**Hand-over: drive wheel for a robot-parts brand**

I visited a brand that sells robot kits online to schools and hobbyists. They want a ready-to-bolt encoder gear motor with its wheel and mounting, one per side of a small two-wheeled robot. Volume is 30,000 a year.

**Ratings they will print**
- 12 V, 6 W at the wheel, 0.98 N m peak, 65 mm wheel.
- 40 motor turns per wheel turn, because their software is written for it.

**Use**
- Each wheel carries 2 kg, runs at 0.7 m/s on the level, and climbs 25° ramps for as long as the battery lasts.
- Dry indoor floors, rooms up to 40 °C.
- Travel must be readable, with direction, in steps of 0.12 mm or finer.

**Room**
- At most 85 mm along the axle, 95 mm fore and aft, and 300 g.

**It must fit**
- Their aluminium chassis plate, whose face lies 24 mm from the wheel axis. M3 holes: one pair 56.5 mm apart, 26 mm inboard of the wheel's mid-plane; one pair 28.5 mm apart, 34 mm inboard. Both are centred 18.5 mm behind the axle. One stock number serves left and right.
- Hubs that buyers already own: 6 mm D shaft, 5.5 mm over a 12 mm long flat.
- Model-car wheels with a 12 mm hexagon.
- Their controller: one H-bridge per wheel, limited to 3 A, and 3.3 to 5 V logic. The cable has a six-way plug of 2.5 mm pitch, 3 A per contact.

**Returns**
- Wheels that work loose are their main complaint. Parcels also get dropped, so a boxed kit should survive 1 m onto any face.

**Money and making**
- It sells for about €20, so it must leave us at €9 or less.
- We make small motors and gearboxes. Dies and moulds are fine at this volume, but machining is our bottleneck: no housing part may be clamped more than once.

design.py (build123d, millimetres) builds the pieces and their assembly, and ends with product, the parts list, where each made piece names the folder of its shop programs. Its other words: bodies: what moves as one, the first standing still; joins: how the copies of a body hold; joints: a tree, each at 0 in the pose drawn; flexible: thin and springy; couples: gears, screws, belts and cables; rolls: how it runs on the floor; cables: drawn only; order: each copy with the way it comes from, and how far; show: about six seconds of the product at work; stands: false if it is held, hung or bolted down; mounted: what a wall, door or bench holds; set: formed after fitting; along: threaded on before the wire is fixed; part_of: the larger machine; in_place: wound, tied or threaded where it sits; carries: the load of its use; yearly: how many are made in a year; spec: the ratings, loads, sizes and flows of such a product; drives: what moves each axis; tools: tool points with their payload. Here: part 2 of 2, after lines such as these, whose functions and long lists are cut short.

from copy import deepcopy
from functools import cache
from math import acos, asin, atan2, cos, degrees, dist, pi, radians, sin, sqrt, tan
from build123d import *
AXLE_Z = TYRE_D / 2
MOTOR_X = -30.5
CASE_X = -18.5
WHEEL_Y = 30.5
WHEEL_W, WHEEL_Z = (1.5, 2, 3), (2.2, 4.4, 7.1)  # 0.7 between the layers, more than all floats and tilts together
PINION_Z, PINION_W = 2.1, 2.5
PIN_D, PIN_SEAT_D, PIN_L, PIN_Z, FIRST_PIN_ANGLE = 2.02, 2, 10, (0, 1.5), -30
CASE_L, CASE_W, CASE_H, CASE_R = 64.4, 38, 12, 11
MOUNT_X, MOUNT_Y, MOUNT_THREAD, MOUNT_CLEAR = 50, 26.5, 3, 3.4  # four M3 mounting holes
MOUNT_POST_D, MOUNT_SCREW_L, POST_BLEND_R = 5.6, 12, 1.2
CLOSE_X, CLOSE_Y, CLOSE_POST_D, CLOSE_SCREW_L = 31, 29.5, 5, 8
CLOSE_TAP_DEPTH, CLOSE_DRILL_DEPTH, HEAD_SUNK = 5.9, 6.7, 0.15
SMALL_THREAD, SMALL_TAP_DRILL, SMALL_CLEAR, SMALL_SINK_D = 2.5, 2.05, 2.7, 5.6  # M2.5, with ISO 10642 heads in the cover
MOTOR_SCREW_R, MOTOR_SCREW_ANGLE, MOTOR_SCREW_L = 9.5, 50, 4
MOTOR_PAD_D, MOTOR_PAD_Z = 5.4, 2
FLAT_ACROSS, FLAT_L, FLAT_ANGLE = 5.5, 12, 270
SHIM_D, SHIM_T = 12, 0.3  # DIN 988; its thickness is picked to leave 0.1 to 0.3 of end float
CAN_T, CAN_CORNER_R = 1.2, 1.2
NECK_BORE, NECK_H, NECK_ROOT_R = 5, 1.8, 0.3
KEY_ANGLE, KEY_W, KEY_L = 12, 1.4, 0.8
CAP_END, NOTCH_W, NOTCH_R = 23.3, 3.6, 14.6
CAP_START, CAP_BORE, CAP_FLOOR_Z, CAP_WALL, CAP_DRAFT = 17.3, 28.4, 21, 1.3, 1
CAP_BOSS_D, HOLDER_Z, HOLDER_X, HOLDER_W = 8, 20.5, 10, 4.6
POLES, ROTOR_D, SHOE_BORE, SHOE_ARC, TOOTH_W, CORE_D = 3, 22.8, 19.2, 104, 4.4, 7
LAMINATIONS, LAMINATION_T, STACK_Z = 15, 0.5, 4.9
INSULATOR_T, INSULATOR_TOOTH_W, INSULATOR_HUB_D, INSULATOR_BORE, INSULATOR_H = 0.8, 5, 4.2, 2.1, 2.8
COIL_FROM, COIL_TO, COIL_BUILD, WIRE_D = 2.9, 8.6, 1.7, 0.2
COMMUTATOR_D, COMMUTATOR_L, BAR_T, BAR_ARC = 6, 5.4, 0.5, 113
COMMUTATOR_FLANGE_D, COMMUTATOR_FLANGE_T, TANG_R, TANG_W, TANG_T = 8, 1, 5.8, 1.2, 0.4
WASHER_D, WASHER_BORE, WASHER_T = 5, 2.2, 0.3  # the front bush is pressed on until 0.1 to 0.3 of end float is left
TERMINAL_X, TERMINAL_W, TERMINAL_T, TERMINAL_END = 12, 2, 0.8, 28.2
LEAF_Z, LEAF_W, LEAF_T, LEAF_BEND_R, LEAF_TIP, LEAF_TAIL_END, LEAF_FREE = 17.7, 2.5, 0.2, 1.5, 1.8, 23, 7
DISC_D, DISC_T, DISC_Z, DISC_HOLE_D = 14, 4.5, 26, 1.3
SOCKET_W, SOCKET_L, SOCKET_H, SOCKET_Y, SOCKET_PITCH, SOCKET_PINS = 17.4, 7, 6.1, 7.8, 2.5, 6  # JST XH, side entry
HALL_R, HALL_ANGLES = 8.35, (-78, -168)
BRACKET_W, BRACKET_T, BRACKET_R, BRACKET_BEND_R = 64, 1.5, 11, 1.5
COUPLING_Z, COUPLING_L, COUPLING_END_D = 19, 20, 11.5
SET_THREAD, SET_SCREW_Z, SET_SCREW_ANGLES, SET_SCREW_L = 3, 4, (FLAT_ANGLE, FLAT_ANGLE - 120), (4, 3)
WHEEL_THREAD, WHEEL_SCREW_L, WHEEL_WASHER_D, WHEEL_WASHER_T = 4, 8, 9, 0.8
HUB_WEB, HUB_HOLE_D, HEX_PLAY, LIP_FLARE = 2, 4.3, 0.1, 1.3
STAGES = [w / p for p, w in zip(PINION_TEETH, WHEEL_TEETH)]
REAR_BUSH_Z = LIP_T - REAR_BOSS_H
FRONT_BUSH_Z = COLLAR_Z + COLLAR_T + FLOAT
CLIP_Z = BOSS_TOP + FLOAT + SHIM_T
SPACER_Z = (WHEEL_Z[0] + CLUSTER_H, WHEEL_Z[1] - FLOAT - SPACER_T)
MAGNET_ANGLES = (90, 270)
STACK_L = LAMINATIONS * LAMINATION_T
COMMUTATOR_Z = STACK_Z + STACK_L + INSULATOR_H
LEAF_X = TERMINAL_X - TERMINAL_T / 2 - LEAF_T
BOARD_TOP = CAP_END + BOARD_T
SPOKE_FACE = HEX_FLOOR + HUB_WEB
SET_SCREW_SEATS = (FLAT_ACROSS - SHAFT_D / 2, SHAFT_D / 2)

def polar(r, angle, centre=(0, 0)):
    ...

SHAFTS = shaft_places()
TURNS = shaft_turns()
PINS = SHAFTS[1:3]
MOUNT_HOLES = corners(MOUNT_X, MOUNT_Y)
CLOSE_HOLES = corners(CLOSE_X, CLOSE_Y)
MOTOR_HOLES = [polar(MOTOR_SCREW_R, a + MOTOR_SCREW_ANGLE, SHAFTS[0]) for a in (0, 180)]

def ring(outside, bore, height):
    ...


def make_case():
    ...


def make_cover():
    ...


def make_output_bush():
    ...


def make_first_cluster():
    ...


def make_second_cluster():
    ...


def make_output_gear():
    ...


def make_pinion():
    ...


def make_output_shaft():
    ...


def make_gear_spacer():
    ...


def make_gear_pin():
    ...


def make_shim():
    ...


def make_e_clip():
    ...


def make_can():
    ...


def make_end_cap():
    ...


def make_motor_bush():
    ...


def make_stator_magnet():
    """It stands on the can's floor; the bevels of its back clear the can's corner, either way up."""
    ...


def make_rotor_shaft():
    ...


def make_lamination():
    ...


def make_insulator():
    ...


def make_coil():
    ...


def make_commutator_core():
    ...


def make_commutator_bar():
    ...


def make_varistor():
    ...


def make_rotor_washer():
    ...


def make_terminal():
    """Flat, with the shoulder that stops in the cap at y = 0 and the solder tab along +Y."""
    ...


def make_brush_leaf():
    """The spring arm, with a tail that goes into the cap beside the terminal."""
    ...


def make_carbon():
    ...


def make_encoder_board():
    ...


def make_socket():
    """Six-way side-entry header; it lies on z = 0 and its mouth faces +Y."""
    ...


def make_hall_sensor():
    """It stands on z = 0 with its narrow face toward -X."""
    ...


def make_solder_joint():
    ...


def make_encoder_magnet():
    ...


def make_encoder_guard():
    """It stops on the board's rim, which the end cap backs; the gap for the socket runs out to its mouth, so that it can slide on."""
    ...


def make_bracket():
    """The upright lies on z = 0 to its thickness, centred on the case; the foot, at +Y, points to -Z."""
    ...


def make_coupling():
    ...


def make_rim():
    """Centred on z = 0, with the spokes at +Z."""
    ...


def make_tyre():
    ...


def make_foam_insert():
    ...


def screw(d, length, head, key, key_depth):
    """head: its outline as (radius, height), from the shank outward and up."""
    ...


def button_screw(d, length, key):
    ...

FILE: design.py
def make_case_screw():
    return screw(SMALL_THREAD, CLOSE_SCREW_L, [(SMALL_THREAD / 2, (SMALL_THREAD - SMALL_SINK_D) / 2), (SMALL_SINK_D / 2, 0)], 1.5, 1.1)


def make_motor_screw():
    return button_screw(SMALL_THREAD, MOTOR_SCREW_L, 1.5)


def make_bracket_screw():
    return button_screw(MOUNT_THREAD, MOUNT_SCREW_L, 2)


def make_wheel_screw():
    return button_screw(WHEEL_THREAD, WHEEL_SCREW_L, 2.5)


def make_wheel_washer():
    return ring(WHEEL_WASHER_D, HUB_HOLE_D, WHEEL_WASHER_T)


def make_drive_set_screw():
    return screw(SET_THREAD, SET_SCREW_L[0], [(SET_THREAD / 2, 0)], 1.5, 1.5)


def make_side_set_screw():
    return screw(SET_THREAD, SET_SCREW_L[1], [(SET_THREAD / 2, 0)], 1.5, 1.2)


# ---- Places


def in_gearbox(height, at=(0, 0), turn=0):
    """Z toward the wheel, from the motor face of the case."""
    return Location((0, 0, AXLE_Z), (-90, 0, 0)) * Location((*at, height), (0, 0, turn))


def in_motor(depth, at=(0, 0), turn=0):
    """Z toward the encoder, from the front of the can."""
    return Location((MOTOR_X, 0, AXLE_Z), (90, 0, 0)) * Location((*at, depth), (0, 0, turn))


def on_shaft(k):
    """The top of a set screw whose tip bears on the output shaft: the first on its flat, the second on its round."""
    return in_gearbox(COUPLING_Z + SET_SCREW_Z, turn=SET_SCREW_ANGLES[k]) * Pos(X=SET_SCREW_SEATS[k] + SET_SCREW_L[k]) * Rot(Y=90)


SIDES = (0, 180)
POLE_ANGLES = [k * 360 / POLES for k in range(POLES)]
BAR_ANGLES = [a + 180 / POLES for a in POLE_ANGLES]

if __name__ == "__main__":
    output_bush, gear_pin, gear_spacer = make_output_bush(), make_gear_pin(), make_gear_spacer()
    motor_bush, stator_magnet, lamination, insulator = make_motor_bush(), make_stator_magnet(), make_lamination(), make_insulator()
    coil, commutator_bar, rotor_washer = make_coil(), make_commutator_bar(), make_rotor_washer()
    terminal, brush_leaf, carbon, hall_sensor, solder_joint = make_terminal(), make_brush_leaf(), make_carbon(), make_hall_sensor(), make_solder_joint()
    case_screw, motor_screw, bracket_screw = make_case_screw(), make_motor_screw(), make_bracket_screw()
    assembly = Compound(children=[
        in_gearbox(0) * make_case(),  # Case-1
        in_gearbox(0) * make_cover(),  # Cover-1
        *[in_gearbox(z) * output_bush for z in (REAR_BUSH_Z, FRONT_BUSH_Z)],  # Output bush
        *[in_gearbox(z, at) * gear_pin for z, at in zip(PIN_Z, PINS)],  # Gear pin
        *[in_gearbox(z, at) * gear_spacer for z, at in zip(SPACER_Z, PINS)],  # Gear spacer
        in_gearbox(PINION_Z, SHAFTS[0], TURNS[0]) * make_pinion(),  # Pinion-1
        in_gearbox(WHEEL_Z[0], SHAFTS[1], TURNS[1]) * make_first_cluster(),  # First cluster gear-1
        in_gearbox(WHEEL_Z[1], SHAFTS[2], TURNS[2]) * make_second_cluster(),  # Second cluster gear-1
        in_gearbox(WHEEL_Z[2]) * make_output_gear(),  # Output gear-1
        in_gearbox(0, turn=FLAT_ANGLE) * make_output_shaft(),  # Output shaft-1
        in_gearbox(CLIP_Z - SHIM_T) * make_shim(),  # Shim-1
        in_gearbox(CLIP_Z) * make_e_clip(),  # E-clip-1
        *[in_gearbox(CASE_H - HEAD_SUNK, at) * case_screw for at in CLOSE_HOLES],  # Case screw
        *[in_gearbox(MOTOR_PAD_Z, at) * motor_screw for at in MOTOR_HOLES],  # Motor screw
        in_motor(0, turn=KEY_ANGLE) * make_can(),  # Can-1
        in_motor(0) * make_end_cap(),  # End cap-1
        *[in_motor(z) * motor_bush for z in (-NECK_H, CAP_FLOOR_Z)],  # Motor bush
        *[in_motor(CAN_T, turn=a) * stator_magnet for a in MAGNET_ANGLES],  # Stator magnet
        in_motor(0) * make_rotor_shaft(),  # Rotor shaft-1
        *[in_motor(STACK_Z + k * LAMINATION_T) * lamination for k in range(LAMINATIONS)],  # Lamination
        in_motor(STACK_Z) * Rot(X=180) * insulator,  # Insulator-1
        in_motor(STACK_Z + STACK_L) * insulator,  # Insulator-2
        *[in_motor(STACK_Z + STACK_L / 2, turn=a) * coil for a in POLE_ANGLES],  # Coil
        in_motor(COMMUTATOR_Z) * make_commutator_core(),  # Commutator core-1
        *[in_motor(COMMUTATOR_Z + COMMUTATOR_FLANGE_T, turn=a) * commutator_bar for a in BAR_ANGLES],  # Commutator bar
        in_motor(COMMUTATOR_Z + COMMUTATOR_FLANGE_T + TANG_T) * make_varistor(),  # Varistor-1
        *[in_motor(z) * rotor_washer for z in (STACK_Z - INSULATOR_H - WASHER_T, COMMUTATOR_Z + COMMUTATOR_L)],  # Rotor washer
        *[in_motor(HOLDER_Z, turn=a) * Location(Plane.YZ.offset(LEAF_X + LEAF_T)) * terminal for a in SIDES],  # Terminal
        *[in_motor(LEAF_Z, turn=a) * brush_leaf for a in SIDES],  # Brush leaf
        *[in_motor(LEAF_Z + LEAF_W / 2, turn=a) * carbon for a in SIDES],  # Carbon brush
        in_motor(CAP_END) * make_encoder_board(),  # Encoder board-1
        in_motor(BOARD_TOP, (0, SOCKET_Y)) * make_socket(),  # Socket-1
        *[in_motor(BOARD_TOP, polar(HALL_R, a), a) * hall_sensor for a in HALL_ANGLES],  # Hall sensor
        *[in_motor(BOARD_TOP, polar(TERMINAL_X, a)) * solder_joint for a in SIDES],  # Solder joint
        in_motor(DISC_Z) * make_encoder_magnet(),  # Encoder magnet-1
        in_motor(0) * make_encoder_guard(),  # Encoder guard-1
        in_gearbox(CASE_H, (CASE_X, 0)) * make_bracket(),  # Bracket-1
        *[in_gearbox(CASE_H + BRACKET_T, at) * bracket_screw for at in MOUNT_HOLES],  # Bracket screw
        in_gearbox(COUPLING_Z) * make_coupling(),  # Coupling-1
        on_shaft(0) * make_drive_set_screw(),  # Drive set screw-1
        on_shaft(1) * make_side_set_screw(),  # Side set screw-1
        in_gearbox(WHEEL_Y) * make_rim(),  # Rim-1
        in_gearbox(WHEEL_Y) * make_tyre(),  # Tyre-1
        in_gearbox(WHEEL_Y) * make_foam_insert(),  # Foam insert-1
        in_gearbox(WHEEL_Y + SPOKE_FACE) * make_wheel_washer(),  # Wheel washer-1
        in_gearbox(WHEEL_Y + SPOKE_FACE + WHEEL_WASHER_T) * make_wheel_screw(),  # Wheel screw-1
    ])


def copies(name, count):
    return [f"{name}-{k + 1}" for k in range(count)]


def put(names, way=None, travel=40):
    step = {"put": [names] if isinstance(names, str) else names}
    return {**step, "from": way, "travel": travel} if way else step


def point(place):
    return [round(v, 2) for v in place.position]


def hinge(name, shaft):
    return {"name": name, "type": "hinge", "on": "frame", "moves": name, "at": point(in_gearbox(CASE_H / 2, SHAFTS[shaft])), "axis": WHEEL_SIDE}


def coil_lead(pole, side):
    """From the end turn of a coil to the tang on one side of it."""
    start = in_motor(STACK_Z + STACK_L + INSULATOR_T + COIL_BUILD, turn=pole) * Pos(COIL_FROM + 2, side)
    end = in_motor(COMMUTATOR_Z + COMMUTATOR_FLANGE_T, polar(TANG_R - 0.5, pole + side * 180 / POLES))
    return {"d": WIRE_D, "finish": "copper", "through": [["rotor", point(start), MOTOR_SIDE], ["rotor", point(end), MOTOR_SIDE]]}


WHEEL_SIDE, MOTOR_SIDE = [0, 1, 0], [0, -1, 0]
STACK, COILS, BARS = copies("Lamination", LAMINATIONS), copies("Coil", POLES), copies("Commutator bar", POLES)
SET_SCREWS = ["Drive set screw-1", "Side set screw-1"]
ON_ROTOR_SHAFT = [*STACK, "Commutator core-1", "Pinion-1", "Encoder magnet-1"]

product = {
    "name": "Encoder gearmotor wheel module",
    "yearly": 30000,
    "part_of": "two-wheeled mobile robot",
    "stands": False,
    "mounted": ["Bracket-1"],
    "pieces": {
        "Case": {"folder": "case", "material": "zinc", "finish": "#d9dce0 paint"},
        "Cover": {"folder": "cover", "material": "zinc", "finish": "#d9dce0 paint"},
        "Output bush": {"folder": "output_bush", "material": "sintered bronze", "finish": "bronze"},
        "Gear pin": {"folder": "gear_pin", "material": "stainless steel 420", "finish": "stainless steel"},
        "Gear spacer": {"folder": "gear_spacer", "material": "brass C260", "finish": "brass"},
        "Pinion": {"folder": "pinion", "material": "brass C360", "finish": "brass"},
        "First cluster gear": {"folder": "first_cluster", "material": "alloy steel 42CrMo4", "finish": "steel"},
        "Second cluster gear": {"folder": "second_cluster", "material": "alloy steel 42CrMo4", "finish": "steel"},
        "Output gear": {"folder": "output_gear", "material": "sintered steel", "finish": "steel"},
        "Output shaft": {"folder": "output_shaft", "material": "stainless steel 303", "finish": "stainless steel"},
        "Shim": {"bought": "shim ring DIN 988 6x12x0.3", "material": "spring steel", "finish": "steel", "grams": 0.2},
        "E-clip": {"bought": "DIN6799 5"},
        "Case screw": {"bought": "ISO10642 M2.5x8", "finish": "zinc steel"},
        "Motor screw": {"bought": "ISO7380 M2.5x4", "finish": "zinc steel"},
        "Can": {"folder": "can", "material": "steel DC01", "finish": "zinc steel", "set": True},
        "End cap": {"folder": "end_cap", "material": "PA6-GF30", "finish": "black plastic"},
        "Motor bush": {"folder": "motor_bush", "material": "sintered bronze", "finish": "bronze"},
        "Stator magnet": {"bought": "ferrite arc magnet Y30H-1, 30.5 x 23.5 x 14, 130 degrees", "material": "ferrite", "finish": "#3a3a3c plastic", "grams": 7.1},
        "Rotor shaft": {"folder": "rotor_shaft", "material": "stainless steel 420", "finish": "stainless steel"},
        "Lamination": {"folder": "lamination", "material": "electrical steel M400-50A", "finish": "steel"},
        "Insulator": {"folder": "insulator", "material": "PPS-GF40", "finish": "#e6e0c8 plastic"},
        "Coil": {"bought": "enamelled copper wire 0.19 mm, class H, 185 turns, 12 V", "material": "copper", "finish": "copper", "grams": 1.6},
        "Commutator core": {"bought": "three-bar commutator 6 x 5.4, bore 2, with locating lug", "material": "PBT-GF30", "finish": "#5a3622 plastic", "grams": 0.2},
        "Commutator bar": {"bought": "three-bar commutator 6 x 5.4, bore 2, with locating lug", "material": "copper", "finish": "copper", "grams": 0.12},
        "Varistor": {"bought": "ring varistor 9.4 x 6.2 x 0.7, three electrodes, 18 V", "material": "ceramic", "finish": "#55585c plastic", "grams": 0.15},
        "Rotor washer": {"bought": "NYLON M2"},
        "Terminal": {"folder": "terminal", "material": "brass C260", "finish": "tin"},
        "Brush leaf": {"folder": "brush_leaf", "material": "phosphor bronze", "finish": "bronze", "flexible": True},
        "Carbon brush": {"bought": "copper-graphite brush 2.2 x 2.2 x 2.6 with a tinned back, 12 V 4 A", "material": "copper graphite", "finish": "#3b302b plastic", "grams": 0.05},
        "Encoder board": {"folder": "encoder_board", "material": "FR4", "finish": "#2f9e5c plastic"},
        "Socket": {"bought": "XH side-entry header, 6 way, 2.5 pitch, 3 A", "material": "PA6", "finish": "white plastic", "grams": 0.8},
        "Hall sensor": {"bought": "Hall latch SS460S, TO-92S, 3.3 to 5 V, 5 mA", "material": "epoxy", "finish": "black plastic", "grams": 0.1},
        "Solder joint": {"bought": "solder Sn99.3Cu0.7", "material": "tin", "finish": "tin", "grams": 0.14},
        "Encoder magnet": {"bought": "nylon-bonded (PA12) ferrite encoder magnet 14 x 2 x 4.5, stepped bore, 26 poles", "material": "bonded ferrite", "finish": "#6a6a6a plastic", "grams": 2.4},
        "Encoder guard": {"folder": "encoder_guard", "material": "PA6-GF30", "finish": "black plastic"},
        "Bracket": {"folder": "bracket", "material": "steel DC01", "finish": "black paint"},
        "Bracket screw": {"bought": "ISO7380 M3x12", "finish": "zinc steel"},
        "Coupling": {"folder": "coupling", "material": "brass C360", "finish": "brass"},
        "Drive set screw": {"bought": "ISO4026 M3x4"},
        "Side set screw": {"bought": "ISO4026 M3x3"},
        "Rim": {"folder": "rim", "material": "ABS", "finish": "black plastic"},
        "Tyre": {"folder": "tyre", "material": "rubber NR", "finish": "black rubber"},
        "Foam insert": {"folder": "foam_insert", "material": "foam", "finish": "dark grey foam"},
        "Wheel washer": {"bought": "ISO7089 M4", "finish": "zinc steel"},
        "Wheel screw": {"bought": "ISO7380 M4x8", "finish": "zinc steel"},
    },
    "bodies": {
        "frame": ["Case-1"],
        "rotor": ["Rotor shaft-1", *ON_ROTOR_SHAFT, *copies("Insulator", 2), *COILS, *BARS, "Varistor-1", *copies("Rotor washer", 2)],
        "first cluster": ["First cluster gear-1"],
        "second cluster": ["Second cluster gear-1"],
        "wheel": ["Output shaft-1", "Output gear-1", "Shim-1", "E-clip-1", "Coupling-1", *SET_SCREWS, "Rim-1", "Tyre-1", "Foam insert-1", "Wheel washer-1", "Wheel screw-1"],
    },
    # Every screw has a nylon locking patch, which its catalogue name leaves out
    "joins": [
        ["Output bush-1", "Case-1", "press"],
        ["Output bush-2", "Cover-1", "press"],
        *[[pin, "Case-1", "press"] for pin in copies("Gear pin", 2)],
        ["Output gear-1", "Output shaft-1", "press"],
        ["E-clip-1", "Output shaft-1", "snap"],
        ["Motor bush-1", "Can-1", "press"],
        ["Motor bush-2", "End cap-1", "press"],
        *[[magnet, "Can-1", "glue"] for magnet in copies("Stator magnet", 2)],
        ["Can-1", "End cap-1", "stake"],
        *[[name, "Rotor shaft-1", "press"] for name in ON_ROTOR_SHAFT],
        *[[below, above, "press"] for below, above in zip(STACK, STACK[1:])],
        # The winding binds the insulators to the stack, and the varnish that is trickled on afterwards bonds them
        ["Insulator-1", STACK[0], "glue"],
        ["Insulator-2", STACK[-1], "glue"],
        *[[name, end, "tie"] for name in COILS for end in copies("Insulator", 2)],
        *[["Varistor-1", bar, "solder"] for bar in BARS],
        # A slot of the cap grips each terminal together with its leaf's tail; the terminal's head and the soldered board trap it there.
        *[join for k in (1, 2) for join in (
            [f"Terminal-{k}", "End cap-1", "press"],
            [f"Brush leaf-{k}", f"Terminal-{k}", "solder"],
            [f"Carbon brush-{k}", f"Brush leaf-{k}", "solder"],
            [f"Solder joint-{k}", f"Terminal-{k}", "solder"],
            [f"Solder joint-{k}", "Encoder board-1", "solder"],
            [f"Hall sensor-{k}", "Encoder board-1", "solder"],
        )],
        ["Socket-1", "Encoder board-1", "solder"],
        ["Encoder guard-1", "Can-1", "glue"],
        ["Tyre-1", "Rim-1", "glue"],
    ],
    "joints": [hinge("wheel", 3), hinge("second cluster", 2), hinge("first cluster", 1), hinge("rotor", 0)],
    "couples": [
        {"follows": "second cluster", "drive": "wheel", "ratio": -STAGES[2], "between": ["Second cluster gear-1", "Output gear-1"]},
        {"follows": "first cluster", "drive": "second cluster", "ratio": -STAGES[1], "between": ["First cluster gear-1", "Second cluster gear-1"]},
        {"follows": "rotor", "drive": "first cluster", "ratio": -STAGES[0], "between": ["Pinion-1", "First cluster gear-1"]},
    ],
    # The motor has 11.1 mN m/A and 3.05 ohms. The wheel runs free at 247 rpm, and gives its rated torque at 1.33 A and its peak at 3 A.
    # Can, case and bracket lead the winding's heat into the host's metal chassis, which keeps it within its class at the rated torque
    "drives": [{"joint": "wheel", "by": ["Stator magnet-1", "Lamination-7"], "rated": 0.43, "peak": 0.98, "speed": 1480, "brake": False}],
    "tools": [{"on": "Tyre-1", "at": [0, WHEEL_Y, AXLE_Z], "payload_kg": 2}],  # no tool, but this wheel's share of the host's mass
    "carries": [{"on": ["Tyre-1"], "newtons": 20, "way": [0, 0, 1]}],
    # Motor rail: 12 V from the host's H-bridge, 1.33 A rated and 3 A peak, on socket pins 1 and 6 (3 A). Board tracks lead it to
    #   the terminals, then it runs through leaves, carbons and commutator bars to the three coils in delta (the leads below,
    #   which are fused to the bars' tangs). The bridge chops at 3 A, in a stall (3.9 A unchopped and cold) and in a reversal at speed.
    # Encoder rail: 3.3 to 5 V from the host's controller, 12 mA, on pins 2 and 5; channel B on pin 3 and A on pin 4.
    # Fuse, current limit and stop switch are the host's, in the motor rail. The host's cable ends at the socket.
    "cables": [coil_lead(pole, side) for pole in POLE_ANGLES for side in (-1, 1)],
    "order": [
        put("Case-1"),
        put("Output bush-1", WHEEL_SIDE, 15),  # each bush comes filled with oil, and goes in on a mandrel that leaves its bore at size
        put(copies("Gear pin", 2), WHEEL_SIDE, 15),
        {"group": "stack", "steps": [put(STACK[0]), *[put(name, MOTOR_SIDE, 2) for name in STACK[1:]]]},  # it leaves the stamping die interlocked
        {"group": "armature", "steps": [
            put("Rotor shaft-1"),
            put("@stack", MOTOR_SIDE, 30),  # in one stroke, to a stop in the press tool
            put("Insulator-1", WHEEL_SIDE, 15),
            put("Insulator-2", MOTOR_SIDE, 20),
            put(["Commutator core-1", *BARS], MOTOR_SIDE, 20),
            *[{"put": [name], "in_place": "wound"} for name in COILS],
            put("Varistor-1", MOTOR_SIDE, 20),
            put("Rotor washer-1", WHEEL_SIDE, 10),
            put("Rotor washer-2", MOTOR_SIDE, 15),
        ]},
        *[{"group": f"brush {k}", "steps": [
            put(f"Brush leaf-{k}"),
            put(f"Terminal-{k}", [side, 0, 0], 5),
            put(f"Carbon brush-{k}", [0, 0, -side], 5),
        ]} for k, side in ((1, 1), (2, -1))],
        {"group": "brush cap", "steps": [put("End cap-1"), put("Motor bush-2", WHEEL_SIDE, 10), put("@brush 1", WHEEL_SIDE, 15), put("@brush 2", WHEEL_SIDE, 15)]},
        {"group": "encoder", "steps": [put("Encoder board-1"), put(["Socket-1", *copies("Hall sensor", 2)], MOTOR_SIDE, 10)]},
        {"group": "motor", "steps": [
            put("Can-1"),
            put("Motor bush-1", MOTOR_SIDE, 25),
            put(copies("Stator magnet", 2), MOTOR_SIDE, 25),  # glued between their stops, then magnetised in the can
            put("@armature", MOTOR_SIDE, 30),
            put("@brush cap", MOTOR_SIDE, 15),  # two pins, drawn outward in the cap's slots, hold the brushes apart
            put("Pinion-1", WHEEL_SIDE, 10),  # with the shaft's rear end on an anvil
            put("@encoder", MOTOR_SIDE, 12),
            {"put": copies("Solder joint", 2), "in_place": "poured"},  # soldered with an iron
            put("Encoder magnet-1", MOTOR_SIDE, 10),  # with the shaft's pinion end on an anvil, so that no bush takes the force
            put("Encoder guard-1", MOTOR_SIDE, 16),
        ]},
        put("@motor", MOTOR_SIDE, 15),
        put(copies("Motor screw", 2), WHEEL_SIDE, 20),
        put("First cluster gear-1", WHEEL_SIDE, 15),
        put(copies("Gear spacer", 2), WHEEL_SIDE, 15),
        put("Second cluster gear-1", WHEEL_SIDE, 15),
        {"group": "output", "steps": [put("Output shaft-1"), put("Output gear-1", MOTOR_SIDE, 15)]},
        put("@output", WHEEL_SIDE, 20),  # then teeth and pins are greased
        {"group": "cover", "steps": [put("Cover-1"), put("Output bush-2", MOTOR_SIDE, 12)]},
        put("@cover", WHEEL_SIDE, 30),
        put(copies("Case screw", 4), WHEEL_SIDE, 15),
        put("Shim-1", WHEEL_SIDE, 20),
        put("E-clip-1", [-1, 0, 0], 12),
        put("Bracket-1", WHEEL_SIDE, 45),
        put(copies("Bracket screw", 4), WHEEL_SIDE, 20),
        put("Coupling-1", WHEEL_SIDE, 20),
        *[put(name, [round(cos(radians(a)), 3), 0, round(-sin(radians(a)), 3)], 8) for name, a in zip(SET_SCREWS, SET_SCREW_ANGLES)],
        {"group": "road wheel", "steps": [put("Rim-1"), put("Foam insert-1", WHEEL_SIDE, 25), put("Tyre-1", WHEEL_SIDE, 30)]},
        put("@road wheel", WHEEL_SIDE, 25),
        put("Wheel washer-1", WHEEL_SIDE, 10),
        put("Wheel screw-1", WHEEL_SIDE, 15),
    ],
    # It rolls only when bolted under the host, whose other wheel and castor keep it upright
    "rolls": {"along": [1, 0, 0], "wheels": [["wheel", "Tyre-1"]], "driven_by": "wheel"},
    "show": [
        {"move": {"wheel": 20}, "seconds": 1.5},
        {"move": {"wheel": 380}, "seconds": 2.5},
        {"move": {"wheel": 0}, "seconds": 2.5},
    ],
    "spec": {
        "grams": 264,  # an estimate: 165 for the gearmotor, 45 for the bracket, 54 for wheel, coupling and screws
        "volts": 12,
        "watts": 6,
        "loads": [{"joint": "wheel", "newton_metres": 0.98}],
    },
}
